We need a small AC servo motor for machine builders who make tool changers, part loaders and indexers. They keep spares on the shelf, and a fitter swaps a dead motor on site. A new one has to bolt on, plug in and run on the same amplifier without any tuning. Plan on 20,000 a year, at about 70 euros each to build.

It should give 0.4 N m continuously at standstill, 1 N m in bursts, and 130 W at 4,000 rpm, from the customer's own 200 to 240 V amplifier. There's no fan, the air can be 40 °C and coolant splashes about, so IP65 with the plugs in. The shaft sees 200 N sideways at the middle of its end plus 50 N endways, and the bearings should last 8,000 hours at full speed under both. It reports 65,536 absolute positions a turn and keeps count of turns with the power off; the cabinet supplies 5 V and a 6 V battery. Mounting is the usual 60 mm square: 50 h7 pilot 3 mm high, four M5 screws on a 70 mm circle put in from the motor side, and a 9 h6 shaft 25 mm long with a 3 x 3 key and an M3 centre thread. Keep it within 90 mm behind the mounting face, 45 mm above the shaft's centre without plugs, and 0.9 kg.

It has to take the cables they already own. The power plug wants four 1.6 mm pins on a 5 mm square and two M3 threads, 22.2 mm apart across and 7.5 mm along. The signal plug has ten 0.6 mm pins in rows of three, four and three at 2.3 mm, and a twist ring with two 1.5 mm lugs. We're a small-motor shop: our winders are plain spindle machines, and nobody on the final assembly line solders.

# The design

**What the machine asks of the motor**

At 4,000 rpm, 130 W is 0.31 N m, so 0.4 N m at standstill sets the heat and 1 N m sets the strength. The side load acts 12.5 mm in front of the mounting face. With bearing centres 6.5 and 42 mm behind it, the rear bearing carries 200 × 19 / 35.5 = 107 N and the front one 307 N.

**1. Fill the 60 mm square with stator.** The M5 screws go in from behind, so their 8.5 mm heads need a channel at each corner, which clears them by 0.3 mm. Between the channels fits a stator of 55 mm outside diameter. The frame then has 1.9 mm of wall at its flats beside the iron. A 57 mm stator would leave 0.9 mm, too thin to cast and bore.

**2. Twelve slots, eight poles, 15 mm of iron.** Each tooth has 42 turns of 0.6 mm wire, and four coils make a phase of 168 turns. I take 0.95 T in the gap.
- Flux per pole: 2 × 0.95 × 0.0148 × 0.015 / 4 = 0.105 mWb.
- Linkage: 168 × 0.866 × 0.105 = 15.3 mWb.
- Torque at 3.7 A rms (5.2 A crest): 1.5 × 4 × 0.0153 × 5.2 = 0.48 N m.

Leakage, skew and narrower end sheets take some of that. I expect 0.4 N m at 3.7 A and 1 N m at 10 A, both to be tested.

**3. Wind each tooth by itself.** A one-piece stator has fewer joints, but its slot mouths would be 1.5 mm wide and need a needle winder. Twelve separate segments with tongue and groove go on our spindle machines. The wire fills 42 × 0.283 / 18.4 = 65% of the coil's section, with no lane kept free for a needle. The price is twelve joints in the yoke. Moulded insulators cover the tooth ends and aramid paper lines the slots.

**4. Magnets on the rotor's surface, in two offset rows.** Twelve slots and eight poles cog 24 times a turn, every 15°. Two rows of magnets offset by 7.5° oppose each other's main cogging. The tab of each rotor sheet sits 3.75° off a pole, so one stamping turned over serves the second row. At full speed a magnet pulls outward with 0.00093 × 0.0132 × 419² = 2 N, only 0.03 MPa on its 65 mm² bond, where epoxy holds several MPa. A glass-fibre wrap keeps a chipped magnet out of the 0.35 mm running gap.

**5. A 6902 in front, a 608 behind.** The 6902 sees about 0.32 kN with thrust included. With a 4.3 kN rating it lasts (4.3 / 0.32)³ million turns, or 10,000 hours at 4,000 rpm. A slimmer 6802, at 2.1 kN, would last about 1,200. The front bearing takes thrust both ways, between a shoulder in the flange and a spring-steel keeper. The 608 floats on a 28 N wave washer, so heat can lengthen the shaft. The 42CrMo4 shaft sees 200 × 8.8 mm of bending at the root of its 9 mm end: 25 MPa before the notch effect. At the keyway's end it is 27 MPa, or 80 MPa with a notch factor of 3, against a fatigue limit of some 300 MPa.

**6. A cast cup and a cast flange.** An extruded tube with two end plates needs cheaper tools, but puts another fit between stator and rear bearing. In a cup, both seats are bored in one chucking, which protects the 0.35 mm gap. At 20,000 a year a die pays back, and milling from bar would miss the price. Zinc casts well too, but about 0.17 kg of aluminium here would become 0.42 kg and take the motor past 0.9 kg. Both castings are A380.

**7. Hold the stator when the frame is hot.** The frame shrinks onto the iron by 0.04 mm. Aluminium outgrows steel by about 9 millionths per kelvin, so that grip is gone 0.04 / (55 × 0.000009) = 81 K above room temperature. Two resin dogs at 20 mm radius then take 25 N each at 1 N m, and retaining compound helps. The filled epoxy also leads heat from the coils to the frame.

**8. Read the angle on the motor's own bearings.** A packaged encoder brings bearings and a coupling of its own, which add length and cost. Here a 32 mm glass disc sits on a hub at the shaft's tail, 0.3 mm from a read head. A shim sets that gap. The disc is centred within 0.005 mm before its bond sets, which leaves 0.005 / 13.5 rad, or 1.3 minutes of arc. One count is 0.33 minutes, so resolution is finer than accuracy. A ring magnet and two sensors on battery power are to count turns; the sensors aren't in the model yet.

**9. Swap without tuning.** At the end of assembly, direct current locks the rotor and the encoder stores its offset to the magnets. Every motor then reports the same electrical angle to the amplifier.

**10. Phases that plug in.** Loose leads would need soldering or crimping on the line. Instead, three bent links moulded into the power socket enter receptacles in the potted stator, rated 11 A against 3.7 A rms continuously and 10 A rms in bursts. The earth pin stands 0.9 mm taller than the others and meets the plug first. It reaches the frame through a terminal under its own screw.

**11. Seals with hard stops.** Each static seal is squeezed by 20 to 23%, set by hard stops or a groove's depth and not by screw torque. The cover gasket goes from 1.9 to 1.5 mm and the power gasket from 1.5 to 1.2 mm. A lip seal with a dust lip closes the shaft.

**How it is made**
- Frame and flange: die-cast, then machined where they locate something; the frame is painted.
- Stator and rotor sheets: 0.5 mm electrical steel, stamped from strip with bonding varnish.
- Cover, sockets, insulators and emitter holder: glass-filled PBT, moulded with draft.
- Shaft, encoder base and disc hub: turned; the shaft's journals are ground.
- Keeper, balance rings and earth terminal: stamped. Links: bent wire. Gaskets: nitrile, one moulded and one die-cut. Circuit boards: FR4.
- Bought: bearings, lip seal, O-rings, magnets, wire, contacts, glass disc, read head, screws.

**Wiring inside**

Eight 0.8 mm wires run from the signal socket to a keyed plug on the main board. They form a loop, so the cover comes off before it is unplugged.

**Order of assembly**
1. Stack, insulate and wind the segments; join them, solder on the connection board and pot.
2. Drop the stator into the hot frame.
3. Build the rotor and press it into the flange's bearing, then fit the circlip through the empty seal seat.
4. Lay in the wave washer, guide the rotor home and tighten four M3 screws. Add lip seal and key.
5. Fit power gasket, earth terminal and power socket.
6. Fit encoder base, detector board, shim, hub, disc, ring magnet, emitter holder and main board.
7. Lay on the cover gasket, plug in the harness, close the cover and store the zero.

For service the cover comes off with four screws. Work on the disc means centring it and storing the zero again.

**Check against the brief**
- 0.4 N m continuous, 1 N m peak, 130 W: to be tested. Warm copper loses about 3 × 3.7² × 0.5 × 1.3 = 27 W at standstill, and its temperature in 40 °C air without a fan is the main risk. Through its skin alone it would rise 27 / (0.022 × 10) = 120 K, so the cooling through the customer's mounting plate must be worked out before release.
- Shaft loads: shaft met, 80 against some 300 MPa; flange and keeper to be tested.
- Bearing life, 8,000 h: met by calculation, 10,000 h.
- 65,536 positions and turn count: positions met in resolution, 16 bit; accuracy rests on centring the disc. Turn count not shown: sensors, controller and the 5 V and battery circuits must first be laid out on the main board.
- IP65: to be tested, with both plugs fitted.
- Mounting and shaft end: met as drawn, but the M5 heads pass the cover gasket's edge with only 0.04 mm to spare and may rub on the rubber, so its bead must be thinned there; the pilot and the 9 mm end need gauging. The 9 mm diameter runs only 21.3 of the 25 mm, to a 15 mm shoulder; the buyer must say if their hubs allow it.
- 90 mm behind the face: met, 77.7 mm. 45 mm above centre: met, 40 mm.
- 0.9 kg: to be weighed; 0.8 kg is the usual figure for this size.
- Existing plugs: pin and thread positions met (5 mm square, 22.2 × 7.5 mm, 2.3 mm); the twist lock needs a fit test.
- Swap without tuning: to be tested on an amplifier, whose current rating, pole count and encoder protocol we must first ask for. 200 V is enough at 4,000 rpm, where the winding makes 1.73 × 4 × 419 × 0.0153 = 44 V crest.
- No soldering on the final line: met, only subassemblies are soldered.
- 70 euros: not costed. Cast housings, one rotor sheet for both rows and an encoder without bearings serve it.

Another tight spot is inside the cover: the disc's rim runs over the encoder base's two screws, so these must keep their low heads.

design.py (build123d, millimetres) builds the pieces and their assembly, and ends with product, the parts list, where each made piece names the folder of its shop programs. Its other words: bodies: what moves as one, the first standing still; joins: how the copies of a body hold; joints: a tree, each at 0 in the pose drawn; cables: drawn only; order: each copy with the way it comes from, and how far; show: about six seconds of the product at work; in_place: wound, tied or threaded where it sits; yearly: how many are made in a year; spec: the ratings, loads, sizes and flows of such a product; drives: what moves each axis; tools: tool points with their payload; tolerances: datums, sizes and fits that matter, by piece. Part 1 of 3:

FILE: design.py
"""AC servo motor: 60 mm flange, 0.4 N m, 4000 rpm, twelve slots, eight poles, 16 bit absolute encoder.

Pieces on the motor's axis are drawn as seen from the rear: Z runs back from the mounting face, Y is up.
The two sockets are drawn standing, with Z up and Y to the rear.
"""
import math

from build123d import *


# Flange: 60 mm servo flange, pilot 50 h7, four M5 on a 70 circle
FLANGE_W, FLANGE_T, FLANGE_CORNER_D, FLANGE_EDGE, FLANGE_DRAFT = 60, 6, 80, 0.5, 2
AXIS_H = FLANGE_W / 2
PILOT_D, PILOT_H, PILOT_FIT = 50, 3, 0.01
PILOT_LIMITS = (-0.025, 0)  # h7
RELIEF_W, RELIEF_DEPTH = 1, 0.25
BOLT_CIRCLE, BOLT_HOLE = 70, 5.5
TIE_X, TIE_Y = 26.5, 16.3  # the flange's screws
POCKET_W, POCKET_DEPTH, POCKET_DRAFT = 7.4, 3.8, 5
SEAL_D, SEAL_W, SEAL_Z = 26, 4, -2.3
LAND_D = 24.5
SPIGOT_D, SPIGOT_FIT = 55.6, 0.03
ORING_D, ORING_CORD, ORING_Z, ORING_GROOVE_W, ORING_GROOVE_DEPTH = 53, 1.5, 7.9, 2, 1.2
HUB_R, RIM_R, WEB_Z, RIB_W, RIBS, BOSS_D, CORING_DRAFT = 17.2, 24.4, 2, 3, 6, 7, 3.5
LEAD_IN, STOCK, GATE_STOCK = 0.4, 0.5, 0.8
EDGE_BREAK, PAD_BREAK = 0.3, 0.2  # on the cut edges of flange and frame that a hand meets
FLANGE_PARTING, FRAME_PARTING = FLANGE_T + 0.1, FLANGE_T - 0.1  # within the stock of the faces that meet

# Bearings 6902 and 608 (bore, inner ring, outside, width), and what locates them
FRONT_BEARING, FRONT_BEARING_Z = (15, 19.2, 28, 7), 3
REAR_BEARING, REAR_BEARING_Z = (8, 12.5, 22, 7), 38.5
KEEPER_Z = FRONT_BEARING_Z + FRONT_BEARING[3]
KEEPER_NIP = 0.15  # the ring stands proud of the hub, so that the keeper springs on it even at its least width
HUB_FACE = KEEPER_Z - KEEPER_NIP
KEEPER_T, KEEPER_ID, KEEPER_OD, KEEPER_R, KEEPER_EAR_D, KEEPER_SCREWS = 1.2, 25, 33, 17.5, 7, 3
CIRCLIP_T, CIRCLIP_GROOVE_D, CIRCLIP_GROOVE_W = 1, 14.3, 1.1  # DIN 471, 15 mm
WAVE_GAP, WAVE_T, WAVE_OD, WAVE_ID, WAVES, WAVE_PRELOAD = 1, 0.25, 21.6, 16.8, 3, 0.6
WAVE_SEAT_Z = REAR_BEARING_Z + REAR_BEARING[3] + WAVE_GAP

# Frame: the section at its front, which the draft narrows toward the rear
FRAME_END, FRAME_DRAFT = 43.5, 0.8
FRAME_HALF, CHANNEL_FLOOR, CHANNEL_WALL, CHANNEL_R, CORNER_R = 29.75, 20.2, 19.7, 4.5, 2.2
REAR_INSET = (FRAME_END - FLANGE_T) * math.tan(math.radians(FRAME_DRAFT))
PAD_W, PAD_TOP, PAD_END = 34.8, 30.2, 42.4
MOUTH_END, CAST_BORE_D, BORE_DRAFT = 11, 54.4, 1
WALL_Z, PLATFORM_D, PLATFORM_Z = 41.2, 48.6, 46
NECK_D, NECK_FRONT, NECK_END, NECK_HOLE, NECK_DRAFT = 28, 38, 48.5, 12, 4
WINDOW_W, WINDOW_DEPTH, EARTH_HOLE = 3.5, 5.2, 2  # ways for the socket's nose and the earth receptacle

# Shaft: 9 h6 end with a DIN 6885 key and an M3 centre hole
SHAFT_D, SHAFT_L, SHAFT_EDGE, SHOULDER_Z, SHOULDER_LEAD, ROOT_R = 9, 25, 0.5, -3.7, 1, 0.4
KEY_W, KEY_L, KEYWAY_DEPTH, KEY_ANGLE = 3, 20, 1.8, -15
CENTRE_THREAD, CENTRE_SINK = 6, 3.8
COLLAR_D, CORE_SEAT_D, SPACER_D, TAIL_D, TAIL_Z, SHAFT_END = 18, 14, 12, 6, 46, 54.4
JOURNAL_FIT, KNURL_FIT, TAIL_FIT, KEY_FIT = 0.005, 0.08, 0.02, 0.02
SHAFT_LIMITS = (-0.009, 0)  # h6
FRONT_JOURNAL_LIMITS, REAR_JOURNAL_LIMITS = (0.001, 0.009), (0.001, 0.007)  # k5
CORE_KEYWAY_FLOOR, CORE_KEY_PLAY = 6.1, 0.04  # clocks the rotor's sheets; in line with the output key and the drive pin
DRIVE_PIN_D, DRIVE_PIN_L, DRIVE_PIN_Z = 1.5, 10, 47.2  # keys the disc's hub to the shaft

# Stator
SLOTS, CORE_Z, CORE_L, LAMINATION_T = 12, 16.5, 15, 0.5
CORE_END, LAYERS = CORE_Z + CORE_L, round(CORE_L / LAMINATION_T)
STATOR_D, STATOR_BORE, SHRINK_FIT = 55, 30, 0.04
TOOTH_W, TIP_W, TIP_BACK, YOKE_FACE, SLOT_R, TONGUE_R, TONGUE_AT = 4.4, 6.4, 16, 24.3, 0.5, 0.6, 26.3
END_LAYERS, SKIRT_T, SKIRT_PLAY = 4, 0.8, 0.02  # the end sheets are cut back for the insulators' skirts, which the liners overlap by 1.7
LAP_L, END_TOOTH_W, END_YOKE_FACE = END_LAYERS * LAMINATION_T - 0.1, TOOTH_W - 2 * (SKIRT_T + SKIRT_PLAY), YOKE_FACE + SKIRT_T + SKIRT_PLAY
PEG_AT, PEG_L, PEG_W, PEG_H, PEG_PLAY = 25.7, 2.4, 1.2, 1.5, 0.15
LINER_T, LINER_L, LINER_TIP, LINER_LIP = 0.25, CORE_L - 0.4, 4.1, 2.5
SADDLE_W, SADDLE_H, SADDLE_R, CHEEK_T = TOOTH_W + 2 * LINER_T, 0.8, 0.7, SKIRT_T + LINER_T
COIL_FROM, COIL_TO = TIP_BACK + LINER_T, YOKE_FACE - LINER_T
INNER_CHEEK, OUTER_CHEEK, FOOT_TO, FOOT_W = (7.6, 2.8), (12.7, 4), 26.3, 9  # cheeks: width, height
COIL_BUILD, COIL_INSET, WIRE_D, TURNS = (1.7, 3.2), 0.15, 0.6, 42  # build at the tip and at the yoke
COIL_PIN_AT, COIL_PIN_PITCH, COIL_PIN_D, COIL_PIN_GRIP, COIL_PIN_COLLAR, COIL_PIN_WRAP, POST_W = 24.8, 6.5, 0.7, 2.6, (1.3, 0.4), 1.3, 2
RING_BOARD_Z, RING_BOARD_T, RING_BOARD_OD, RING_BOARD_ID, RING_BOARD_HOLE, PIN_PROUD = 38.8, 1.2, 52.4, 32, 1, 0.4
POTTING_FROM, POTTING_STEP, POTTING_TO, POTTING_BORE, POTTING_D = 11.7, (19, 12.9), 40.9, 30.2, 52.8
POTTING_RIM = (25.2, 10.2)  # radius, z: the flange's spigot shuts the stator in
DOG_D, DOG_H, DOG_R, DOG_PLAY = 4, 2.6, 20, 0.2  # two dogs clock the stator and take its torque when the frame is hot

# The power socket plugs into three receptacles in the stator; heights from the axis
PHASE_Z, PHASE_PITCH, LINK_D, LINK_GRIP = 37.2, 6.4, 1, 3.2
RECEPTACLE_D, RECEPTACLE_L, RECEPTACLE_LEG = 1.8, 4.8, 0.8
WELL_D, WELL_FLOOR, SLEEVE_D, NOSE_END = 2.8, 22.6, 2.6, 26.9  # the sleeves reach so deep that 3 mm lie between bare metal and the frame
PHASE_PAD_Y = WELL_FLOOR - RECEPTACLE_L + 0.5

# Rotor
POLES, ROTOR_CORE_D, RIB_SIZE, SKEW, ROTOR_LAYERS, TAB_TIP = 8, 24.4, (0.8, 0.4), 7.5, 32, 6.25
ROTOR_L = ROTOR_LAYERS * LAMINATION_T
ROTOR_Z = CORE_Z - (ROTOR_L - CORE_L) / 2
MAGNET_L, MAGNET_CROWN, MAGNET_EDGE, MAGNET_ARC, WRAP_T = 7.6, 2.25, 0.85, 40.4, 0.2
MAGNET_PLAY = ROTOR_L / 2 - MAGNET_L  # along its row; 0.08 is left with sheets 0.02 thin
RING_D, RING_T, RING_HOLE, RING_HOLE_R = 28.5, 2, 2, 10.5

# Cover and its gasket
COVER_Z, EAR_Z, COVER_END, COVER_WALL, COVER_DRAFT, COVER_EDGE = 45, 49.7, 77.5, 2.8, 0.6, 0.9
NOTCH_X, NOTCH_Y, NOTCH_R, STEP_Y, STEP_R = 22.7, 13.4, 2.5, 21, 1.5
COVER_PAD_W, COVER_TOP = 36, 29.5
COVER_TIE_X = 25.6  # the cover's screws stand further in than the flange's, so that each ear has a wall round its limiter
INSERT_WALL, SEAT_DEPTH = 1.25, 2  # the seat under the signal socket's plate
LEDGE_X, LEDGE_Z, LEDGE_T = 12.2, 58.5, 6.5  # close the inserts' holes
LEDGE_CORING = (5.6, 2.6, 4.2)  # length, width, depth
STOP_D, LIMITER_D, LIMITER_BORE, LIMITER_FIT = 5.2, 4.1, 3.3, 0.04  # steel limiters in the ears, whose heads set the gasket's gap
BEAD_T, BEAD_Z, BEAD_R = 0.8, 42.8, 0.5
SQUEEZE = 0.2  # on each face of the web: 1.9 free and 1.5 fitted

# Power socket; heights from its underside
SHEET_T, SHEET_GAP, SHEET_PLAY, RIM_T, RIM_OPEN = 1.5, 1.2, 0.2, 0.9, 20  # its gasket, free and fitted, and the rim that stands on the frame
POWER_Y, POWER_Z = 31.2, AXIS_H + PAD_TOP + SHEET_GAP
BASE_W, BASE_L, BASE_H, BASE_R, BASE_EDGE = 32.6, 19, 3.8, 4.5, 1
BULGE_W, BULGE_H = 12, 0.7
POWER_H, LUG_IN, LUG_OUT, LUG_L, LUG_R = 8.6, 8, 15, 14.4, 3.3
LUG_X, LUG_Y, LUG_INSERT_D, LUG_INSERT_L, LUG_BORE = 11.1, 3.75, 4.5, 5.2, 4
FIELDS, FIELD_L, FIELD_DEPTH = ((-11.5, 4.1), (12.2, 2)), 1.4, 0.3  # sunk fields on the lugs: middle, width
LUG_SEAT, LUG_THREAD, LUG_WAIST, LUG_CORING = 1.8, 4.4, 3.8, (4.4, 2.3)
BUSH_D, BUSH_BORE, BUSH_HEAD = 3.4, 2.4, (5, 0.6)  # its screws clamp through brass limiters
BLOCK_W, BLOCK_L, BLOCK_Y = 12.4, 11, -2
CONTACT_PITCH, CAVITY_W, CAVITY_L, CAVITY_CLIP = 5, 4, 4.2, 1
CONTACT_D, CONTACT_TOP, EARTH_TOP = 1.6, 7.1, 8  # the earth contact meets the plug first
CONTACT_CUP_D, CONTACT_COLLAR, CONTACT_TAIL, COLLAR_H = 1.8, 3, 1, 0.6
LINK_Z, LINK_R, LINK_L, LINK_PAST, LINK_POINT = 1.8, 1.5, 8, 1.3, 0.2  # the links lie in the socket's floor
EARTH_AT, EARTH_ROOM, TERMINAL_T, TERMINAL_W, EARTH_RECEPTACLE_L = (10.4, 3.4), 5.6, 0.5, 3.6, 3.3
LOCK_WASHER = (5.1, 2.6, 0.6)  # DIN 127 M2.5
PLASTIC_DRAFT, INSIDE_R = 1, 0.6

# Signal socket; heights from the cover's top
SIGNAL_Y, SIGNAL_Z = 68.2, AXIS_H + COVER_TOP
PLATE_W, PLATE_L, PLATE_R, PLATE_TOP, PLATE_X, PLATE_Y = 38, 19, 2.5, 2.5, 15.7, 6.3
SHELL_TOP, SHELL_ID, SHELL_OD, CAM_D = 9.1, 11.6, 13.2, 14.6
CAM_ANGLE, CAM_MOUTH, CAM_THROAT, CAM_FLOOR = 207, (-4.8, 6), 1.6, 4.2
HOOK_Z, HOOK_NOSE, HOOK_L, HOOK_DETENT = 5.9, 0.7, 3.9, 0.25  # the pockets take lugs of 1.5
SHELL_KEY_W, SHELL_KEY_H, SHELL_KEY_TOP = 1.6, 0.9, 8.1  # meets the plug 2.3 before the pins do
PIN_PITCH, PIN_ROW, PIN_D, PIN_TOP = 2.3, 2, 0.6, 5.8
SHELL_FLOOR, SPOUT_D, SPOUT_L, SPOUT_FLAT, PIN_CUP_D, PIN_TAIL = 2, 11, 1, 4.6, 1, -3
GLAND_D, GLAND_DEPTH = 15.2, 1.15  # for the O-ring on the pilot

# Encoder
ENCODER_D, ENCODER_TOP, ENCODER_STEP_D, ENCODER_STEP_H, ENCODER_HOLE, ENCODER_SCREW_R = 46, 51.5, 42.8, 1, 13, 18.2
RELIEF_POCKET, RELIEF_POCKET_R = (11, -10, -20.6, 1.8), 3  # under the detector board: width, from, to, depth
HUB_FROM, HUB_SLEEVE_D, HUB_FLANGE_D, HUB_FLANGE_T, HUB_END = 46.4, 10, 17, 1.2, 56.5
HUB_SLOT_W, HUB_SLOT_DEPTH, SHIM_T = DRIVE_PIN_D + 0.1, 1.9, 0.3  # the shim is chosen from 0.1 to 0.5, to set the read gap
HUB_FLOOR = SHAFT_END + SHIM_T
DETECTOR_W, DETECTOR_TOP, DETECTOR_R, DETECTOR_T, DETECTOR_SCREW = 26.6, -9.7, 21, 1, (9, -16)
DOWEL_D, DOWEL_L, DOWEL_AT, DOWEL_FIT, DOWEL_PLAY = 2, 6, (11.2, -11.9), 0.01, 0.05
HEAD_W, HEAD_H, READ_GAP = 4, 0.9, 0.3
DISC_Z, DISC_D, DISC_BORE, DISC_T, TRACK_R = ENCODER_TOP + DETECTOR_T + HEAD_H + READ_GAP, 32, 12, 1, 13.5
CENTRING = 0.1  # the disc's room on its hub, in which its track is centred before the bond sets
TURN_MAGNET, TURN_MAGNET_Z = (12, 8, 2), 55  # outside, bore, thickness
HOLDER_WALL, HOLDER_TOP, HOLDER_SCREW_R, HOLDER_BOSS_D, HOLDER_SCREWS, SHROUD_D, SHROUD_Z = 1.45, 60.9, 19.3, 5.4, 3, 5.6, 56.4
SKIRT_Z = ENCODER_TOP - ENCODER_STEP_H + 0.2
MAIN_BOARD_Z, MAIN_BOARD_T, MAIN_BOARD_D = 62.5, 1.2, 46
MAIN_BOARD_TOP = MAIN_BOARD_Z + MAIN_BOARD_T
HEADER_Y, HEADER_PINS, HEADER_PITCH, HEADER_HOLE = -18.9, 6, 1.27, 0.65
HEADER_POST, HEADER_GRIP, STRIP_L, STRIP_W, STRIP_H, STRIP_PLAY = 0.4, 2.5, 8, 1.8, 3.4, 0.7
EMITTER_D, EMITTER_PITCH, EMITTER_HOLE = 3, 2.54, 0.9
PLUG_Y, PLUG_WAYS, PLUG_PITCH, PLUG_H = -6, 8, 1.25, 6.5  # JST GH
PLUG_FLOOR, LATCH_Y, BARB_W, BARB_L, BARB_H, BARB_TOP = 0.8, 1.8, 2, 1.2, 0.3, 3

# Threads: pitch, tap drill and clearance hole; tapped holes: thread, its depth, drilled depth
PITCH = {2: 0.4, 2.5: 0.45, 3: 0.5}
TAP_DRILL = {2: 1.6, 2.5: 2.05, 3: 2.5}
CLEARANCE = {2: 2.4, 2.5: 2.9, 3: 3.4}
DRILL_POINT = 140
TIE_TAP, KEEPER_TAP, LUG_TAP = (3, 7.5, 9), (2.5, 5.6, 6.6), (2, 3.6, 4.2)
CENTRE_TAP, TAIL_TAP = (3, CENTRE_THREAD, 7.5), (3, 4.7, 5.7)
INSERT_D, INSERT_L, INSERT_HOLE_L = 3.5, 4, 5  # M2.5 heat-set insert
INSERT_BOSS_R = INSERT_D / 2 + INSERT_WALL

MIN_Z = (Align.CENTER, Align.CENTER, Align.MIN)
MAX_Z = (Align.CENTER, Align.CENTER, Align.MAX)


def polar(radius, angle):
    return radius * math.cos(math.radians(angle)), radius * math.sin(math.radians(angle))


def slope(length, angle):
    return length * math.tan(math.radians(angle))


def corners(x, y):
    return [(x, y), (-x, y), (-x, -y), (x, -y)]


TIES, COVER_TIES = corners(TIE_X, TIE_Y), corners(COVER_TIE_X, TIE_Y)
BOLTS = [polar(BOLT_CIRCLE / 2, 45 + 90 * k) for k in range(4)]
KEEPER_HOLES = [polar(KEEPER_R, 90 + 360 / KEEPER_SCREWS * k) for k in range(KEEPER_SCREWS)]
TOOTH_ANGLES = [60 + 360 / SLOTS * k for k in range(SLOTS)]
COIL_PINS = [(COIL_PIN_AT, side * COIL_PIN_PITCH / 2) for side in (-1, 1)]
COIL_ENDS = [[Vector(pin).rotate(Axis.Z, a) for pin in COIL_PINS] for a in TOOTH_ANGLES]
DOGS = [polar(DOG_R, angle) for angle in (225, 315)]
PHASE_PADS = [(k * PHASE_PITCH, PHASE_PAD_Y) for k in (1, 0, -1)]
LUG_INSERTS = [(-LUG_X, -LUG_Y), (LUG_X, LUG_Y)]
LUG_SCREWS = [(-LUG_X, LUG_Y), (LUG_X, -LUG_Y)]
CONTACTS = [(x, BLOCK_Y + y) for x, y in corners(CONTACT_PITCH / 2, CONTACT_PITCH / 2)]  # W, V, U, earth
TAILS = [(x, PHASE_Z - POWER_Y) for x, _ in PHASE_PADS]  # W, V, U
EARTH_PIN = CONTACTS[3]
EARTH_L, EARTH_ANGLE = math.dist(EARTH_AT, EARTH_PIN), math.degrees(math.atan2(EARTH_PIN[1] - EARTH_AT[1], EARTH_PIN[0] - EARTH_AT[0]))
LINK_TURNS = [math.degrees(math.atan2(x - tail_x, tail_y - y)) for (x, y), (tail_x, tail_y) in zip(CONTACTS[:2], TAILS)]
LINK_BEND, LINK_END = (0, 0, LINK_Z), (0, 0, AXIS_H + WELL_FLOOR - LINK_GRIP - POWER_Z)
SHORT_LINK = [(0, -LINK_L, LINK_Z), LINK_BEND, LINK_END]
LONG_LINK = [(x, CONTACTS[2][1] - TAILS[2][1], LINK_Z) for x in (CONTACTS[2][0] - TAILS[2][0] + LINK_PAST, 0)] + [LINK_BEND, LINK_END]
PLATE_SCREWS = corners(PLATE_X, PLATE_Y)
PINS = [((k - (n - 1) / 2) * PIN_PITCH, row * PIN_ROW) for row, n in ((1, 3), (0, 4), (-1, 3)) for k in range(n)]
ENCODER_SCREWS = [(ENCODER_SCREW_R, 0), (-ENCODER_SCREW_R, 0)]
HOLDER_HOLES = [polar(HOLDER_SCREW_R, 90 + 360 / HOLDER_SCREWS * k) for k in range(HOLDER_SCREWS)]
DETECTOR_SCREWS = [(side * DETECTOR_SCREW[0], DETECTOR_SCREW[1]) for side in (1, -1)]
DOWELS = [(side * DOWEL_AT[0], DOWEL_AT[1]) for side in (1, -1)]
HEADER_HOLES = [((k - (HEADER_PINS - 1) / 2) * HEADER_PITCH, HEADER_Y) for k in range(HEADER_PINS)]
EMITTER_HOLES = [(side * EMITTER_PITCH / 2, -TRACK_R) for side in (-1, 1)]
SHORT_LINK_PLACES = [Pos(*tail) * Rot(Z=turn) for tail, turn in zip(TAILS, LINK_TURNS)]
CONTACT_TURNS = [*LINK_TURNS, 90]
CONTACT_PLACES = [Pos(*place) * Rot(Z=turn) for place, turn in zip(CONTACTS, CONTACT_TURNS)]
BUSH_PLACES = [Location((x, y, LUG_SEAT), (180, 0, 0)) for x, y in LUG_SCREWS]
PAD_PLANE = Plane(origin=(0, PAD_TOP, POWER_Y), x_dir=(-1, 0, 0), z_dir=(0, 1, 0))  # the power socket's seat
SEAT_PLANE = Plane(origin=(0, COVER_TOP, SIGNAL_Y), x_dir=(-1, 0, 0), z_dir=(0, 1, 0))  # the signal socket's seat


# ---------------------------------------------------------------- shared sketches and features

def half_section(points):
    """A face of (radius, z) points, to revolve about Z."""
    with BuildSketch(Plane.XZ) as sketch:
        with BuildLine():
            Polyline(*points, close=True)
        make_face()
    return sketch.sketch


def stepped_square(z, quadrant):
    """A section at z that is symmetric both ways, from one quadrant's (x, y, corner radius), side to top."""
    upper = quadrant + [(-x, y, r) for x, y, r in reversed(quadrant)]
    points = upper + [(-x, -y, r) for x, y, r in upper]
    with BuildSketch(Plane.XY.offset(z)) as sketch:
        Polygon(*[(x, y) for x, y, _ in points], align=None)
        for x, y, radius in points:
            fillet(sketch.vertices().sort_by_distance((x, y, 0))[0], radius)
    return sketch.sketch


def frame_section(z, inset=0.0):
    """The frame's outline, with a channel at each corner for the mounting screws and their key."""
    half, floor, wall, corner = FRAME_HALF - inset, CHANNEL_FLOOR - inset, CHANNEL_WALL - inset, CORNER_R - inset
    return stepped_square(z, [(half, floor, corner), (wall, floor, CHANNEL_R + inset), (wall, half, corner)])


def cover_section(z, inset=0.0):
    """The frame's rear outline, notched for the heads of the cover screws."""
    half, wall = FRAME_HALF - REAR_INSET - inset, CHANNEL_WALL - REAR_INSET - inset
    x, y, floor = NOTCH_X - inset, NOTCH_Y - inset, STEP_Y - inset
    corner = max(CORNER_R - REAR_INSET - inset, 1)
    step = max(STEP_R - inset, 1)
    return stepped_square(z, [(half, y, corner), (x, y, NOTCH_R + inset), (x, floor, step), (wall, floor, STEP_R + 0.3), (wall, half, corner)])


def drafted(sketch, height, angle):
    """A level sketch, extruded up or down by height; its walls lean in by the angle of draft."""
    prisms = []
    for outline in sketch.faces():
        with BuildPart() as prism:
            extrude(outline, height, dir=(0, 0, 1))
            walls = [face for face in prism.faces() if face.bounding_box().size.Z > 0.01]
            draft(walls, Plane.XY.offset(outline.center().Z), math.copysign(1, height) * angle)
        prisms.append(prism.part)
    return prisms


def tapped_hole(thread, depth, drilled):
    """What drill and tap take out of a blind hole, from z = 0 down."""
    core = TAP_DRILL[thread] / 2
    point = drilled + slope(core, 90 - DRILL_POINT / 2)
    with BuildPart() as hole:
        revolve(half_section([(0, 0), (thread / 2, 0), (thread / 2, -depth), (core, -depth), (core, -drilled), (0, -point)]), Axis.Z)
    return hole.part


def drafted_pin(diameter, length, angle=PLASTIC_DRAFT / 2):
    """A core pin from z = 0 down, of that diameter at its tip."""
    with BuildPart() as pin:
        Cone(diameter / 2, diameter / 2 + slope(length, angle), length, align=MAX_Z)
    return pin.part


# ---------------------------------------------------------------- housing

def flange_section(z):
    """The flange's outline: a square with clipped corners."""
    with BuildSketch(Plane.XY.offset(z)) as sketch:
        Rectangle(FLANGE_W, FLANGE_W)
        Circle(FLANGE_CORNER_D / 2, mode=Mode.INTERSECT)
    return sketch.sketch


def flange_casting():
    """The flange as it leaves the die, with stock on all that is turned."""
    rear, front = HUB_FACE + STOCK, -PILOT_H - STOCK
    pilot, spigot, seat, seal = PILOT_D / 2 + STOCK, SPIGOT_D / 2 + STOCK, FRONT_BEARING[2] / 2 - STOCK, SEAL_D / 2 - STOCK
    land = LAND_D / 2 - STOCK
    with BuildPart() as flange:
        add(drafted(flange_section(FLANGE_PARTING), -FLANGE_PARTING - STOCK, FLANGE_DRAFT))
        chamfer(flange.edges().group_by(Axis.Z)[0], FLANGE_EDGE + STOCK - slope(FLANGE_T, FLANGE_DRAFT))
        add(drafted(flange_section(FLANGE_PARTING), FLANGE_T + GATE_STOCK - FLANGE_PARTING, FLANGE_DRAFT))
        revolve(half_section([(0, front), (pilot - 0.2, front), (pilot + 0.1, 0), (spigot + 0.1, FLANGE_T), (spigot - 0.2, rear), (0, rear)]), Axis.Z)
        # stepped core for seal and bearing
        revolve(half_section([(0, front), (seal + 0.2, front), (seal - 0.2, SEAL_Z + SEAL_W - STOCK), (land, SEAL_Z + SEAL_W - STOCK),
                              (land + 0.2, FRONT_BEARING_Z + STOCK), (seat - 0.25, FRONT_BEARING_Z + STOCK), (seat + 0.25, rear), (0, rear)]), Axis.Z, mode=Mode.SUBTRACT)
        # screw pockets, open to the sides
        with BuildSketch(Plane.XY.offset(POCKET_DEPTH)) as pockets:
            with Locations(*[(x + math.copysign(POCKET_W / 2, x), y) for x, y in TIES]):
                SlotCenterToCenter(POCKET_W, POCKET_W - slope(POCKET_DEPTH, POCKET_DRAFT))
        add(drafted(pockets.sketch, -POCKET_DEPTH - 2 * STOCK, -POCKET_DRAFT), mode=Mode.SUBTRACT)
        # coring between hub and rim, leaving ribs and the keeper's bosses
        with BuildSketch(Plane.XY.offset(rear)) as coring:
            Circle(RIM_R)
            Circle(HUB_R, mode=Mode.SUBTRACT)
            with PolarLocations(RIM_R / 2, RIBS, 90):
                Rectangle(RIM_R + 2, RIB_W, mode=Mode.SUBTRACT)
            with Locations(*KEEPER_HOLES):
                Circle(BOSS_D / 2, mode=Mode.SUBTRACT)
            fillet([v for v in coring.vertices() if min(abs(v.X), abs(v.Y)) > 0.01], 1.2)
        add(drafted(coring.sketch, WEB_Z - rear, CORING_DRAFT), mode=Mode.SUBTRACT)
        fillet(flange.edges().filter_by_position(Axis.Z, WEB_Z - 0.01, WEB_Z + 0.01).filter_by(lambda e: e.bounding_box().size.Z < 0.01), 0.6)
    return flange.part


def flange_front():
    """Turned outline of the front, (radius, z) from the seal's bore outward."""
    pilot = (PILOT_D - PILOT_FIT) / 2
    return [(SEAL_D / 2 + LEAD_IN / 2, -PILOT_H), (pilot - LEAD_IN, -PILOT_H), (pilot, LEAD_IN - PILOT_H), (pilot, 0), (FLANGE_CORNER_D / 2 + 1, 0)]


def flange_rear():
    """Turned outline of the rear, from the bearing's seat outward, without the O-ring's groove."""
    spigot = (SPIGOT_D - SPIGOT_FIT) / 2
    return [(FRONT_BEARING[2] / 2 + LEAD_IN, HUB_FACE), (spigot - LEAD_IN, HUB_FACE), (spigot, HUB_FACE - LEAD_IN), (spigot, FLANGE_T), (FLANGE_CORNER_D / 2 + 1, FLANGE_T)]


def flange_bore():
    """Bearing seat, land and seal seat, from the rear to the front."""
    seat, land, seal = FRONT_BEARING[2] / 2, LAND_D / 2, SEAL_D / 2
    return [(seat, HUB_FACE - LEAD_IN), (seat, FRONT_BEARING_Z), (land, FRONT_BEARING_Z), (land, SEAL_Z + SEAL_W), (seal, SEAL_Z + SEAL_W), (seal, LEAD_IN - PILOT_H)]


def make_flange():
    with BuildPart() as flange:
        add(flange_casting())
        revolve(half_section(flange_front() + flange_rear()[::-1] + flange_bore()), Axis.Z, mode=Mode.INTERSECT)
        rear_face = flange.faces().filter_by(Plane.XY).filter_by_position(Axis.Z, FLANGE_T - 0.01, FLANGE_T + 0.01)[0]
        chamfer(rear_face.outer_wire().edges(), EDGE_BREAK)
        front_edges = flange.faces().filter_by(Plane.XY).filter_by_position(Axis.Z, -0.01, 0.01)[0].outer_wire().edges()
        chamfer([e for e in front_edges if min(math.dist(tuple(e @ 0.5)[:2], tie) for tie in TIES) < POCKET_W * 0.6], EDGE_BREAK)
        with BuildSketch(Plane.XY.offset(ORING_Z)):
            Circle(SPIGOT_D / 2 + 1)
            Circle(SPIGOT_D / 2 - ORING_GROOVE_DEPTH, mode=Mode.SUBTRACT)
        extrude(amount=ORING_GROOVE_W / 2, both=True, mode=Mode.SUBTRACT)
        with BuildSketch():  # relief at the pilot's root
            Circle(PILOT_D / 2 + RELIEF_W)
            Circle((PILOT_D - PILOT_FIT) / 2, mode=Mode.SUBTRACT)
        extrude(amount=RELIEF_DEPTH, mode=Mode.SUBTRACT)
        with Locations(*BOLTS):
            Hole(BOLT_HOLE / 2)
        chamfer(flange.edges().filter_by(GeomType.CIRCLE).filter_by(lambda e: abs(e.radius - BOLT_HOLE / 2) < 0.01), EDGE_BREAK)
        with Locations(*TIES):
            Hole(CLEARANCE[3] / 2)
        with Locations(*[(x, y, HUB_FACE) for x, y in KEEPER_HOLES]):
            add(tapped_hole(*KEEPER_TAP), mode=Mode.SUBTRACT)
    return flange.part


def frame_casting():
    """The frame as it leaves the die: a cup whose floor carries the rear bearing."""
    front, neck, seat = FLANGE_T - GATE_STOCK, NECK_D / 2, REAR_BEARING[2] / 2 - STOCK
    floor = CAST_BORE_D / 2 - slope(WALL_Z - front, BORE_DRAFT)
    with BuildPart() as frame:
        add(drafted(frame_section(FRAME_PARTING), FRAME_END + STOCK - FRAME_PARTING, FRAME_DRAFT))
        add(drafted(frame_section(FRAME_PARTING), front - FRAME_PARTING, FRAME_DRAFT))
        # pad for the power socket
        with BuildSketch(Plane.XY.offset(FRAME_PARTING)):
            with Locations((0, PAD_TOP + GATE_STOCK)):
                Rectangle(PAD_W + REAR_INSET, 2.5, align=(Align.CENTER, Align.MAX))
        extrude(amount=PAD_END - FRAME_PARTING, taper=FRAME_DRAFT)
        # encoder platform and bearing neck
        revolve(half_section([(0, FRAME_END), (PLATFORM_D / 2 + STOCK + 0.1, FRAME_END), (PLATFORM_D / 2 + STOCK - 0.1, PLATFORM_Z + STOCK),
                              (neck + STOCK + 0.1, PLATFORM_Z + STOCK), (neck + STOCK - 0.1, NECK_END + STOCK), (0, NECK_END + STOCK)]), Axis.Z)
        # the core
        revolve(half_section([(0, front), (CAST_BORE_D / 2, front), (floor, WALL_Z), (neck + slope(WALL_Z - NECK_FRONT, NECK_DRAFT), WALL_Z),
                              (neck, NECK_FRONT), (seat + 0.25, NECK_FRONT), (seat - 0.25, WAVE_SEAT_Z - STOCK), (NECK_HOLE / 2 + 0.3, WAVE_SEAT_Z - STOCK),
                              (NECK_HOLE / 2, NECK_END + STOCK), (0, NECK_END + STOCK)]), Axis.Z, mode=Mode.SUBTRACT)
        for z, radius in ((WALL_Z, 0.8), (FRAME_END + STOCK, 0.5), (PLATFORM_Z + STOCK, 0.5), (WAVE_SEAT_Z - STOCK, 0.5)):
            fillet([e for e in frame.edges().filter_by(GeomType.CIRCLE) if e.is_closed and abs(e.center().Z - z) < 0.01], radius)
        with Locations(*[Location((x, y, WALL_Z), (180, 0, 0)) for x, y in DOGS]):
            add(drafted_pin(DOG_D + DOG_PLAY, DOG_H, NECK_DRAFT), mode=Mode.SUBTRACT)
    return frame.part


def frame_bore():
    """The mouth for the flange's spigot and the stator's seat, (radius, z) from the front."""
    mouth, seat = SPIGOT_D / 2, STATOR_D / 2
    return [(mouth + LEAD_IN, FLANGE_T), (mouth, FLANGE_T + 2 * LEAD_IN), (mouth, MOUTH_END), (seat, MOUTH_END + 1), (seat, CORE_END), (seat - 1.5, CORE_END)]


def frame_bearing_bore():
    """The rear bearing's seat, in which the outer ring slides."""
    seat = REAR_BEARING[2] / 2 + JOURNAL_FIT
    return [(seat + LEAD_IN, NECK_FRONT), (seat, NECK_FRONT + LEAD_IN), (seat, WAVE_SEAT_Z), (NECK_HOLE / 2, WAVE_SEAT_Z)]


def frame_rear():
    """Turned outline of the rear: neck, platform and gasket face."""
    neck, platform = (NECK_D - SPIGOT_FIT) / 2, PLATFORM_D / 2
    return [(NECK_HOLE / 2 - 1, NECK_END), (neck - LEAD_IN, NECK_END), (neck, NECK_END - LEAD_IN), (neck, PLATFORM_Z), (platform - LEAD_IN, PLATFORM_Z),
            (platform, PLATFORM_Z - LEAD_IN), (platform, FRAME_END), (FLANGE_CORNER_D / 2 - 3, FRAME_END)]


def make_frame():
    with BuildPart() as frame:
        add(frame_casting())
        revolve(half_section(frame_rear() + [(frame_rear()[-1][0], FLANGE_T), (frame_rear()[0][0], FLANGE_T)]), Axis.Z, mode=Mode.INTERSECT)
        for bore in (frame_bore(), frame_bearing_bore()):
            revolve(half_section([(0, bore[0][1]), *bore, (0, bore[-1][1])]), Axis.Z, mode=Mode.SUBTRACT)
        split(bisect_by=PAD_PLANE, keep=Keep.BOTTOM)
        chamfer(frame.faces().sort_by(Axis.Z)[0].outer_wire().edges().filter_by_position(Axis.Y, -FRAME_HALF, FRAME_HALF), EDGE_BREAK)
        chamfer(frame.faces().sort_by(Axis.Y)[-1].edges(), PAD_BREAK)
        with BuildSketch(PAD_PLANE):  # the window for the socket's nose
            with Locations(TAILS[1]):
                SlotCenterToCenter(2 * PHASE_PITCH, WINDOW_W)
        extrude(amount=-WINDOW_DEPTH, mode=Mode.SUBTRACT)
        with Locations(*[Location((x, y, FLANGE_T), (180, 0, 0)) for x, y in TIES], *[Location((x, y, FRAME_END)) for x, y in COVER_TIES]):
            add(tapped_hole(*TIE_TAP), mode=Mode.SUBTRACT)
        with Locations(*[PAD_PLANE.location * Pos(x, y) for x, y in LUG_SCREWS]):
            add(tapped_hole(*LUG_TAP), mode=Mode.SUBTRACT)
        with Locations(PAD_PLANE.location * Pos(*EARTH_AT)):
            Cylinder(2.5 / 2, 8, align=MAX_Z, mode=Mode.SUBTRACT)
        with Locations(PAD_PLANE.location * Pos(*EARTH_PIN)):
            Cylinder(EARTH_HOLE / 2, 4, align=MAX_Z, mode=Mode.SUBTRACT)
        with Locations(*[(x, y, PLATFORM_Z) for x, y in ENCODER_SCREWS]):
            Cylinder(3 / 2, 6, align=MAX_Z, mode=Mode.SUBTRACT)
    return frame.part


def make_keeper():
    """Clamps the front bearing's outer ring in the flange."""
    # its screws dish it by the nip; it is drawn flat
    with BuildPart() as keeper:
        with BuildSketch() as plate:
            Circle(KEEPER_OD / 2)
            with Locations(*KEEPER_HOLES):
                Circle(KEEPER_EAR_D / 2)
            fillet([v for v in plate.vertices() if abs(math.hypot(v.X, v.Y) - KEEPER_OD / 2) < 0.01 and abs(v.Y) > 0.01], 2)
            Circle(KEEPER_ID / 2, mode=Mode.SUBTRACT)
            with Locations(*KEEPER_HOLES):
                Circle(CLEARANCE[2.5] / 2, mode=Mode.SUBTRACT)
        extrude(amount=KEEPER_T)
    return keeper.part


def cover_top_holes():
    """The pins that form the signal socket's hole and the blind holes of its four inserts, and core out the ledges between them."""
    with BuildPart() as pins:
        with Locations(SEAT_PLANE.location):
            add(drafted_pin(SPOUT_D + 0.2, COVER_WALL + 1))
        split(bisect_by=Plane.XY.offset(SIGNAL_Y - SPOUT_FLAT - 0.1))  # the flat lets the socket on one way only
        with Locations(*[SEAT_PLANE.location * Pos(x, y) for x, y in PLATE_SCREWS]):
            Cylinder(INSERT_D / 2, INSERT_HOLE_L, align=MAX_Z)
        with BuildSketch(SEAT_PLANE):
            with Locations((PLATE_X, 0), (-PLATE_X, 0)):
                SlotOverall(*LEDGE_CORING[:2], rotation=90)
        extrude(amount=-LEDGE_CORING[2], taper=PLASTIC_DRAFT)
    return pins.part


def make_cover():
    with BuildPart() as cover:
        add(drafted(cover_section(COVER_Z), COVER_END - COVER_Z, COVER_DRAFT))
        fillet(cover.edges().group_by(Axis.Z)[-1], COVER_EDGE)
        add(drafted(frame_section(COVER_Z, REAR_INSET), EAR_Z - COVER_Z, COVER_DRAFT))
        # flat top, on which the signal socket sits
        with Locations((0, COVER_TOP, COVER_Z)):
            Box(COVER_PAD_W, 1.5, COVER_END - COVER_EDGE - COVER_Z, align=(Align.CENTER, Align.MAX, Align.MIN))
        # under the plate it widens into a seat that walls each insert up to its mouth
        with BuildSketch(SEAT_PLANE):
            RectangleRounded(2 * (PLATE_X + INSERT_BOSS_R), 2 * (PLATE_Y + INSERT_BOSS_R), INSERT_BOSS_R)
        extrude(amount=-SEAT_DEPTH)
        add(drafted(cover_section(COVER_Z, COVER_WALL), COVER_END - COVER_WALL - COVER_Z, COVER_DRAFT), mode=Mode.SUBTRACT)
        fillet(cover.faces().filter_by(Plane.XY).sort_by_distance((0, 0, COVER_END - COVER_WALL))[0].edges(), INSIDE_R)
        # ledges that take the inserts
        with BuildSketch(Plane.XY.offset(COVER_END - 1.5)):
            with Locations(*[(side * (LEDGE_X + COVER_PAD_W / 2) / 2, COVER_TOP - LEDGE_T) for side in (1, -1)]):
                RectangleRounded(COVER_PAD_W / 2 - LEDGE_X, LEDGE_T - 1.3, 0.8, align=(Align.CENTER, Align.MIN))
        extrude(amount=LEDGE_Z - COVER_END + 1.5, taper=COVER_DRAFT)
        with Locations(*[(x, y, EAR_Z) for x, y in COVER_TIES]):  # seats of the limiters
            Hole(LIMITER_D / 2)
        add(cover_top_holes(), mode=Mode.SUBTRACT)
    return cover.part


def make_cover_gasket():
    """A web between frame and cover, with a bead that hugs the frame. It is drawn at its free thickness."""
    with BuildPart() as gasket:
        extrude(frame_section(BEAD_Z, REAR_INSET - BEAD_T + 0.02), COVER_Z + SQUEEZE - BEAD_Z)
        fillet(gasket.edges().group_by(Axis.Z)[-1], BEAD_R)
        extrude(frame_section(BEAD_Z, REAR_INSET + 0.03), FRAME_END - SQUEEZE - BEAD_Z, mode=Mode.SUBTRACT)
        Hole(PLATFORM_D / 2 + 0.3)
        with Locations(*COVER_TIES):
            Hole(STOP_D / 2 + 0.1)
    return gasket.part


# ---------------------------------------------------------------- rotor

def shaft_front():
    """The shaft's outline, (radius, z) from its tip to the collar."""
    end, journal, collar = SHAFT_D / 2 - JOURNAL_FIT / 2, (FRONT_BEARING[0] + JOURNAL_FIT) / 2, COLLAR_D / 2
    return [(end - SHAFT_EDGE, -SHAFT_L), (end, SHAFT_EDGE - SHAFT_L), (end, SHOULDER_Z), (journal - SHOULDER_LEAD / 2, SHOULDER_Z),
            (journal, SHOULDER_Z + SHOULDER_LEAD), (journal, KEEPER_Z), (collar - LEAD_IN, KEEPER_Z), (collar, KEEPER_Z + LEAD_IN)]


def shaft_rear():
    """The shaft's outline from its tail to the collar: seats for the disc's hub, the rear bearing and the core."""
    tail, journal, spacer, seat = (TAIL_D - TAIL_FIT) / 2, (REAR_BEARING[0] + JOURNAL_FIT) / 2, SPACER_D / 2, (CORE_SEAT_D + KNURL_FIT) / 2
    seat_end, seat_from = ROTOR_Z + ROTOR_L + RING_T + 1, ROTOR_Z - RING_T
    return [(tail - LEAD_IN, SHAFT_END), (tail, SHAFT_END - LEAD_IN), (tail, TAIL_Z), (journal - LEAD_IN, TAIL_Z), (journal, TAIL_Z - LEAD_IN),
            (journal, REAR_BEARING_Z), (spacer - LEAD_IN, REAR_BEARING_Z), (spacer, REAR_BEARING_Z - LEAD_IN), (spacer, seat_end),
            (seat - LEAD_IN, seat_end), (seat, seat_end - 2 * LEAD_IN), (seat, seat_from), (COLLAR_D / 2, seat_from)]


def key_outline(width):
    """The key seen from above, on the keyway's floor."""
    with BuildSketch(Plane.YZ.offset(SHAFT_D / 2 - KEYWAY_DEPTH)) as sketch:
        with Locations((0, -SHAFT_L)):
            SlotOverall(2 * KEY_L, width, rotation=90)
            Rectangle(2 * KEY_W, 2 * KEY_L, align=(Align.CENTER, Align.MIN), mode=Mode.INTERSECT)
    return sketch.sketch


def make_shaft():
    with BuildPart() as shaft:
        revolve(half_section([(0, -SHAFT_L), *shaft_front(), *shaft_rear()[::-1], (0, SHAFT_END)]), Axis.Z)
        fillet([e for e in shaft.edges().filter_by(GeomType.CIRCLE) if abs(e.center().Z - SHOULDER_Z) < 0.01 and e.radius < SHAFT_D / 2], ROOT_R)
        with BuildSketch(Plane.XY.offset(FRONT_BEARING_Z)):
            Circle(COLLAR_D / 2)
            Circle(CIRCLIP_GROOVE_D / 2, mode=Mode.SUBTRACT)
        extrude(amount=-CIRCLIP_GROOVE_W, mode=Mode.SUBTRACT)
        extrude(key_outline(KEY_W - KEY_FIT), KEY_W, mode=Mode.SUBTRACT)
        with BuildSketch(Plane.YZ.offset(CORE_KEYWAY_FLOOR)):
            with Locations((0, ROTOR_Z + ROTOR_L)):
                SlotCenterToCenter(2 * ROTOR_L, KEY_W + CORE_KEY_PLAY, rotation=90)
        extrude(amount=KEY_W, mode=Mode.SUBTRACT)
        for end, thread in ((Location((0, 0, -SHAFT_L), (180, 0, 0)), CENTRE_TAP), (Location((0, 0, SHAFT_END)), TAIL_TAP)):
            with Locations(end):
                add(tapped_hole(*thread), mode=Mode.SUBTRACT)
                Cone(0, CENTRE_SINK / 2, CENTRE_SINK / 2, align=MAX_Z, mode=Mode.SUBTRACT)
        with Locations(Location((0, 0, DRIVE_PIN_Z), (0, 90, 0))):
            Hole(DRIVE_PIN_D / 2)
    return shaft.part


def make_key():
    with BuildPart() as key:
        extrude(key_outline(KEY_W), KEY_W)
    return key.part


def make_rotor_lamination():
    """Ribs set the magnets' places. The tab lies half the skew off a pole, so that the rear pack, turned over, stands the whole skew on."""
    with BuildPart() as lamination:
        with BuildSketch():
            Circle(ROTOR_CORE_D / 2)
            with PolarLocations(ROTOR_CORE_D / 2, POLES, 180 / POLES - SKEW / 2):
                RectangleRounded(2 * RIB_SIZE[1] + 0.2, RIB_SIZE[0], 0.25)
            Circle(CORE_SEAT_D / 2, mode=Mode.SUBTRACT)
            with Locations((TAB_TIP, 0)):
                RectangleRounded(2, KEY_W, 0.25, align=(Align.MIN, Align.CENTER))
        extrude(amount=LAMINATION_T)
    return lamination.part


def make_balance_ring():
    """Closes the core at each end; its holes take the balancing putty."""
    with BuildPart() as ring:
        with BuildSketch():
            Circle(RING_D / 2)
            Circle(CORE_SEAT_D / 2, mode=Mode.SUBTRACT)
            with PolarLocations(RING_HOLE_R, POLES):
                Circle(RING_HOLE / 2, mode=Mode.SUBTRACT)
        extrude(amount=RING_T)
    return ring.part


def make_magnet():
    """Thin at the edges, against cogging; neighbours in a row are magnetised in opposite senses."""
    core, half = ROTOR_CORE_D / 2, MAGNET_ARC / 2
    with BuildPart() as magnet:
        with BuildSketch():
            with BuildLine():
                inner = ThreePointArc(polar(core, -half), (core, 0), polar(core, half))
                outer = ThreePointArc(polar(core + MAGNET_EDGE, -half), (core + MAGNET_CROWN, 0), polar(core + MAGNET_EDGE, half))
                Line(inner @ 0, outer @ 0)
                Line(inner @ 1, outer @ 1)
            make_face()
        extrude(amount=MAGNET_L)
    return magnet.part


def tube(outside, inside, length):
    with BuildPart() as ring:
        Cylinder(outside / 2, length, align=MIN_Z)
        Hole(inside / 2)
    return ring.part


def make_magnet_wrap():
    crown = ROTOR_CORE_D + 2 * MAGNET_CROWN
    return tube(crown + 2 * WRAP_T, crown, ROTOR_L - MAGNET_PLAY)


# ---------------------------------------------------------------- stator

def segment_outline():
    """One tooth along X with its twelfth of the yoke, a tongue on one side and a groove on the other."""
    half, outside = 180 / SLOTS, (STATOR_D + SHRINK_FIT) / 2
    with BuildSketch() as sketch:
        Polygon((0, 0), polar(STATOR_D, -half), polar(STATOR_D, half), align=None)
        Circle(outside, mode=Mode.INTERSECT)
        Rectangle(2 * YOKE_FACE, STATOR_D, mode=Mode.SUBTRACT)
        Rectangle(YOKE_FACE, TOOTH_W, align=(Align.MIN, Align.CENTER))
        Rectangle(TIP_BACK, TIP_W, align=(Align.MIN, Align.CENTER))
        Circle(STATOR_BORE / 2, mode=Mode.SUBTRACT)
        fillet([v for v in sketch.vertices() if abs(abs(v.Y) - TOOTH_W / 2) < 0.01], SLOT_R)
        fillet([v for v in sketch.vertices() if abs(abs(v.Y) - TIP_W / 2) < 0.01], LAMINATION_T / 2)
        with Locations(polar(TONGUE_AT, half)):
            Circle(TONGUE_R)
        with Locations(polar(TONGUE_AT, -half)):
            Circle(TONGUE_R + 0.02, mode=Mode.SUBTRACT)
    return sketch.sketch


def end_outline():
    """The same segment without its tip, and with tooth and yoke cut back."""
    with BuildSketch() as sketch:
        add(segment_outline())
        with Locations((0, END_TOOTH_W / 2)):
            Rectangle(END_YOKE_FACE, STATOR_D, align=Align.MIN, mode=Mode.SUBTRACT)
        with Locations((0, -END_TOOTH_W / 2)):
            Rectangle(END_YOKE_FACE, STATOR_D, align=(Align.MIN, Align.MAX), mode=Mode.SUBTRACT)
        fillet([v for v in sketch.vertices() if abs(abs(v.Y) - END_TOOTH_W / 2) < 0.01], SLOT_R)
        fillet(sketch.vertices().filter_by(lambda v: abs(v.X - END_YOKE_FACE) < 0.01).sort_by(Axis.Y)[0], LAMINATION_T / 2)
    return sketch.sketch


def stator_sheet(outline):
    with BuildPart() as lamination:
        extrude(outline, LAMINATION_T)
        with BuildSketch():
            with Locations((PEG_AT, 0)):
                SlotOverall(PEG_L, PEG_W, rotation=90)
        extrude(amount=LAMINATION_T, mode=Mode.SUBTRACT)
    return lamination.part


def make_stator_lamination():
    return stator_sheet(segment_outline())


def make_end_lamination():
    return stator_sheet(end_outline())

def insulator(posts):
    """A saddle with two cheeks on the tooth's end, and a skirt into each slot that runs on under the liner; the rear one has posts for the coil's two pins."""
    tip, flank, inside, back, edge = TIP_BACK - SKIRT_T, TOOTH_W / 2, TOOTH_W / 2 - SKIRT_T, YOKE_FACE + SKIRT_T, OUTER_CHEEK[0] / 2 - 0.25
    with BuildPart() as cap:
        with Locations(((COIL_FROM + COIL_TO) / 2, 0)):
            Box(COIL_TO - COIL_FROM + CHEEK_T, SADDLE_W, SADDLE_H, align=MIN_Z)
        fillet(cap.edges().filter_by(Axis.X).group_by(Axis.Z)[-1], SADDLE_R)
        for middle, (width, height) in ((COIL_FROM - CHEEK_T / 2, INNER_CHEEK), (COIL_TO + CHEEK_T / 2, OUTER_CHEEK)):
            with BuildSketch():
                with Locations((middle, 0)):
                    RectangleRounded(CHEEK_T, width, 0.25)
            extrude(amount=height, taper=PLASTIC_DRAFT / 2)
        with Locations((COIL_TO + CHEEK_T / 2, 0)):
            Box(FOOT_TO - COIL_TO - CHEEK_T / 2, FOOT_W, SADDLE_H, align=(Align.MIN, Align.CENTER, Align.MIN))
        with BuildSketch():
            with Locations((PEG_AT, 0)):
                SlotOverall(PEG_L - PEG_PLAY, PEG_W - PEG_PLAY, rotation=90)
        extrude(amount=-PEG_H, taper=PLASTIC_DRAFT)
        with BuildSketch() as skirts:
            Polygon((tip, inside), (back, inside), (back, edge), (YOKE_FACE, edge), (YOKE_FACE, flank), (TIP_BACK, flank), (TIP_BACK, TIP_W / 2), (tip, TIP_W / 2), align=None)
            fillet([v for v in skirts.vertices() if v.X > tip + 0.01 and v.Y < flank + 0.01], SLOT_R)
            mirror(about=Plane.XZ)
        extrude(amount=LAP_L, dir=(0, 0, -1))
        if posts:
            with BuildSketch(Plane.XY.offset(SADDLE_H)) as feet:
                with Locations(*[(COIL_TO + CHEEK_T / 2, y) for _, y in COIL_PINS]):
                    RectangleRounded(POST_W - CHEEK_T / 2, POST_W, 0.3, align=(Align.MIN, Align.CENTER))
            add(drafted(feet.sketch, OUTER_CHEEK[1] - SADDLE_H, PLASTIC_DRAFT / 2))
            with Locations(*[(x, y, OUTER_CHEEK[1]) for x, y in COIL_PINS]):
                Hole(COIL_PIN_D / 2 - 0.02, COIL_PIN_GRIP)
    return cap.part


def make_front_insulator():
    return insulator(posts=False)


def make_rear_insulator():
    return insulator(posts=True)


def make_slot_liner():
    """A channel of aramid paper, stuck along the tooth's flank, the back of its tip and the yoke; its lip is folded over the finished coil."""
    flank, lip = TOOTH_W / 2, YOKE_FACE - LINER_LIP
    outer, inner, end = [slope(x, 180 / SLOTS) - 0.05 for x in (YOKE_FACE, COIL_TO, lip)]
    with BuildPart() as liner:
        with BuildSketch() as section:
            Polygon((TIP_BACK, flank), (YOKE_FACE, flank), (YOKE_FACE, outer), (lip, end), (lip, end - LINER_T), (COIL_TO, inner - LINER_T), (COIL_TO, flank + LINER_T),
                    (COIL_FROM, flank + LINER_T), (COIL_FROM, LINER_TIP), (TIP_BACK, LINER_TIP), align=None)
            outside, inside = section.vertices().group_by(Axis.Y)[:2]
            fillet(outside, SLOT_R)
            fillet(inside, SLOT_R - LINER_T)
        extrude(amount=LINER_L / 2, both=True)
    return liner.part


def make_coil():
    """Wound in five layers round the tooth, deeper toward the yoke where the slot is wider; each end is wrapped twice round its pin."""
    length, post = CORE_L + 2 * SADDLE_H, CORE_L / 2 + OUTER_CHEEK[1]
    with BuildPart() as coil:
        for x, build in zip((COIL_FROM + COIL_INSET, COIL_TO - COIL_INSET), COIL_BUILD):
            with BuildSketch(Plane.YZ.offset(x)):
                RectangleRounded(SADDLE_W + 2 * build, length + 2 * build, SADDLE_R + build)
        loft(ruled=True)
        with BuildSketch(Plane.YZ):
            RectangleRounded(SADDLE_W, length, SADDLE_R)
        extrude(amount=STATOR_D, mode=Mode.SUBTRACT)
        with Locations(*[(COIL_TO - WIRE_D / 2 - 0.05, y, post + COIL_PIN_WRAP) for _, y in COIL_PINS]):
            Cylinder(WIRE_D / 2, 2 * COIL_PIN_WRAP, align=MAX_Z)
        with Locations(*[(x, y, post) for x, y in COIL_PINS]):
            add(tube(COIL_PIN_D + 2 * WIRE_D, COIL_PIN_D + 0.04, COIL_PIN_WRAP))
    return coil.part


def make_connection_board():
    with BuildPart() as board:
        with BuildSketch():
            Circle(RING_BOARD_OD / 2)
            Circle(RING_BOARD_ID / 2, mode=Mode.SUBTRACT)
            with Locations(*[end for ends in COIL_ENDS for end in ends], *PHASE_PADS):
                Circle(RING_BOARD_HOLE / 2, mode=Mode.SUBTRACT)
        extrude(amount=RING_BOARD_T)
    return board.part


def make_potting():
    """Resin round both ends of the winding, over every pad and pin, and in the slots' mouths. Three pins of its mould plug the receptacles and leave a well over each."""
    # the resin that creeps between the coils is left out
    bore, outside, (step_r, step_z), (rim_r, rim_z) = POTTING_BORE / 2, POTTING_D / 2, POTTING_STEP, POTTING_RIM
    middle, mouths, flush, well = CORE_Z + CORE_L / 2, TIP_BACK - 0.1, (STATOR_D + SHRINK_FIT) / 2, NOSE_END - WELL_FLOOR
    in_tooth = [Pos(Z=middle) * make_coil(), Pos(Z=CORE_END) * make_rear_insulator(), Pos(Z=CORE_Z) * Rot(X=180) * make_front_insulator(),
                *[Pos(x, y, CORE_END) * make_coil_pin() for x, y in COIL_PINS]]
    with BuildPart() as potting:
        revolve(half_section([(bore, step_z), (step_r, step_z), (step_r + step_z - POTTING_FROM, POTTING_FROM), (rim_r - LEAD_IN, POTTING_FROM),
                              (rim_r, rim_z), (flush - LEAD_IN, rim_z), (flush, rim_z + LEAD_IN), (flush, CORE_Z), (mouths, CORE_Z), (mouths, CORE_END),
                              (outside, CORE_END), (outside, POTTING_TO - 2 * LEAD_IN), (outside - 2 * LEAD_IN, POTTING_TO), (bore, POTTING_TO)]), Axis.Z)
        with Locations(*[Location((x, y, POTTING_TO), (180, 0, 0)) for x, y in DOGS]):
            add(drafted_pin(DOG_D, DOG_H, NECK_DRAFT))
        for inside in (extrude(segment_outline().moved(Pos(Z=CORE_Z)), CORE_L, mode=Mode.PRIVATE), *in_tooth):
            with PolarLocations(0, SLOTS):
                add(inside, mode=Mode.SUBTRACT)
        with BuildSketch(Plane.XY.offset(RING_BOARD_Z)):
            Circle(RING_BOARD_OD / 2)
            Circle(RING_BOARD_ID / 2, mode=Mode.SUBTRACT)
        extrude(amount=RING_BOARD_T, mode=Mode.SUBTRACT)
        with Locations(*[(x, WELL_FLOOR, PHASE_Z) for x, _ in PHASE_PADS]):
            add(phase_receptacle_outside(), mode=Mode.SUBTRACT)
        with Locations(*[Location((x, NOSE_END, PHASE_Z), (-90, 0, 0)) for x, _ in PHASE_PADS]):
            add(drafted_pin(WELL_D, well), mode=Mode.SUBTRACT)
    return potting.part


# ---------------------------------------------------------------- sockets

def socket_foot():
    """The power socket's outline on the frame, with a shallow bulge at the rear."""
    with BuildSketch() as sketch:
        RectangleRounded(BASE_W, BASE_L, BASE_R)
        with BuildLine():
            arc = ThreePointArc((-BULGE_W / 2, BASE_L / 2), (0, BASE_L / 2 + BULGE_H), (BULGE_W / 2, BASE_L / 2))
            Line(arc @ 0, arc @ 1)
        make_face()
    return sketch.sketch


def gasket_room(play=0.0):
    """Inside the power socket's rim, which is open behind the window."""
    inset = RIM_T + play
    with BuildSketch() as sketch:
        RectangleRounded(BASE_W - 2 * inset, BASE_L - 2 * inset, BASE_R - inset)
        Rectangle(RIM_OPEN - 2 * play, BASE_L, align=(Align.CENTER, Align.MIN))
    return sketch.sketch


def link(points):
    """A wire from a phase's contact to its receptacle in the stator."""
    with BuildPart() as wire:
        with BuildLine() as path:
            FilletPolyline(*points, radius=LINK_R)
        with BuildSketch(Plane(origin=points[0], z_dir=Vector(points[1]) - Vector(points[0]))):
            Circle(LINK_D / 2)
        sweep(path=path.wire())
        chamfer(wire.faces().filter_by(GeomType.PLANE).edges(), LINK_POINT)
    return wire.part


def make_short_link():
    return link(SHORT_LINK)


def make_long_link():
    return link(LONG_LINK)


def power_socket_inserts():
    """All that the power socket is moulded round, each in its place."""
    return [*[place * make_power_contact() for place in CONTACT_PLACES], *[place * make_short_link() for place in SHORT_LINK_PLACES],
            Pos(*TAILS[2]) * make_long_link(), Pos(*EARTH_PIN) * make_earth_contact(), *[place * make_socket_limiter() for place in BUSH_PLACES],
            *[Pos(x, y, POWER_H) * make_lug_insert() for x, y in LUG_INSERTS]]
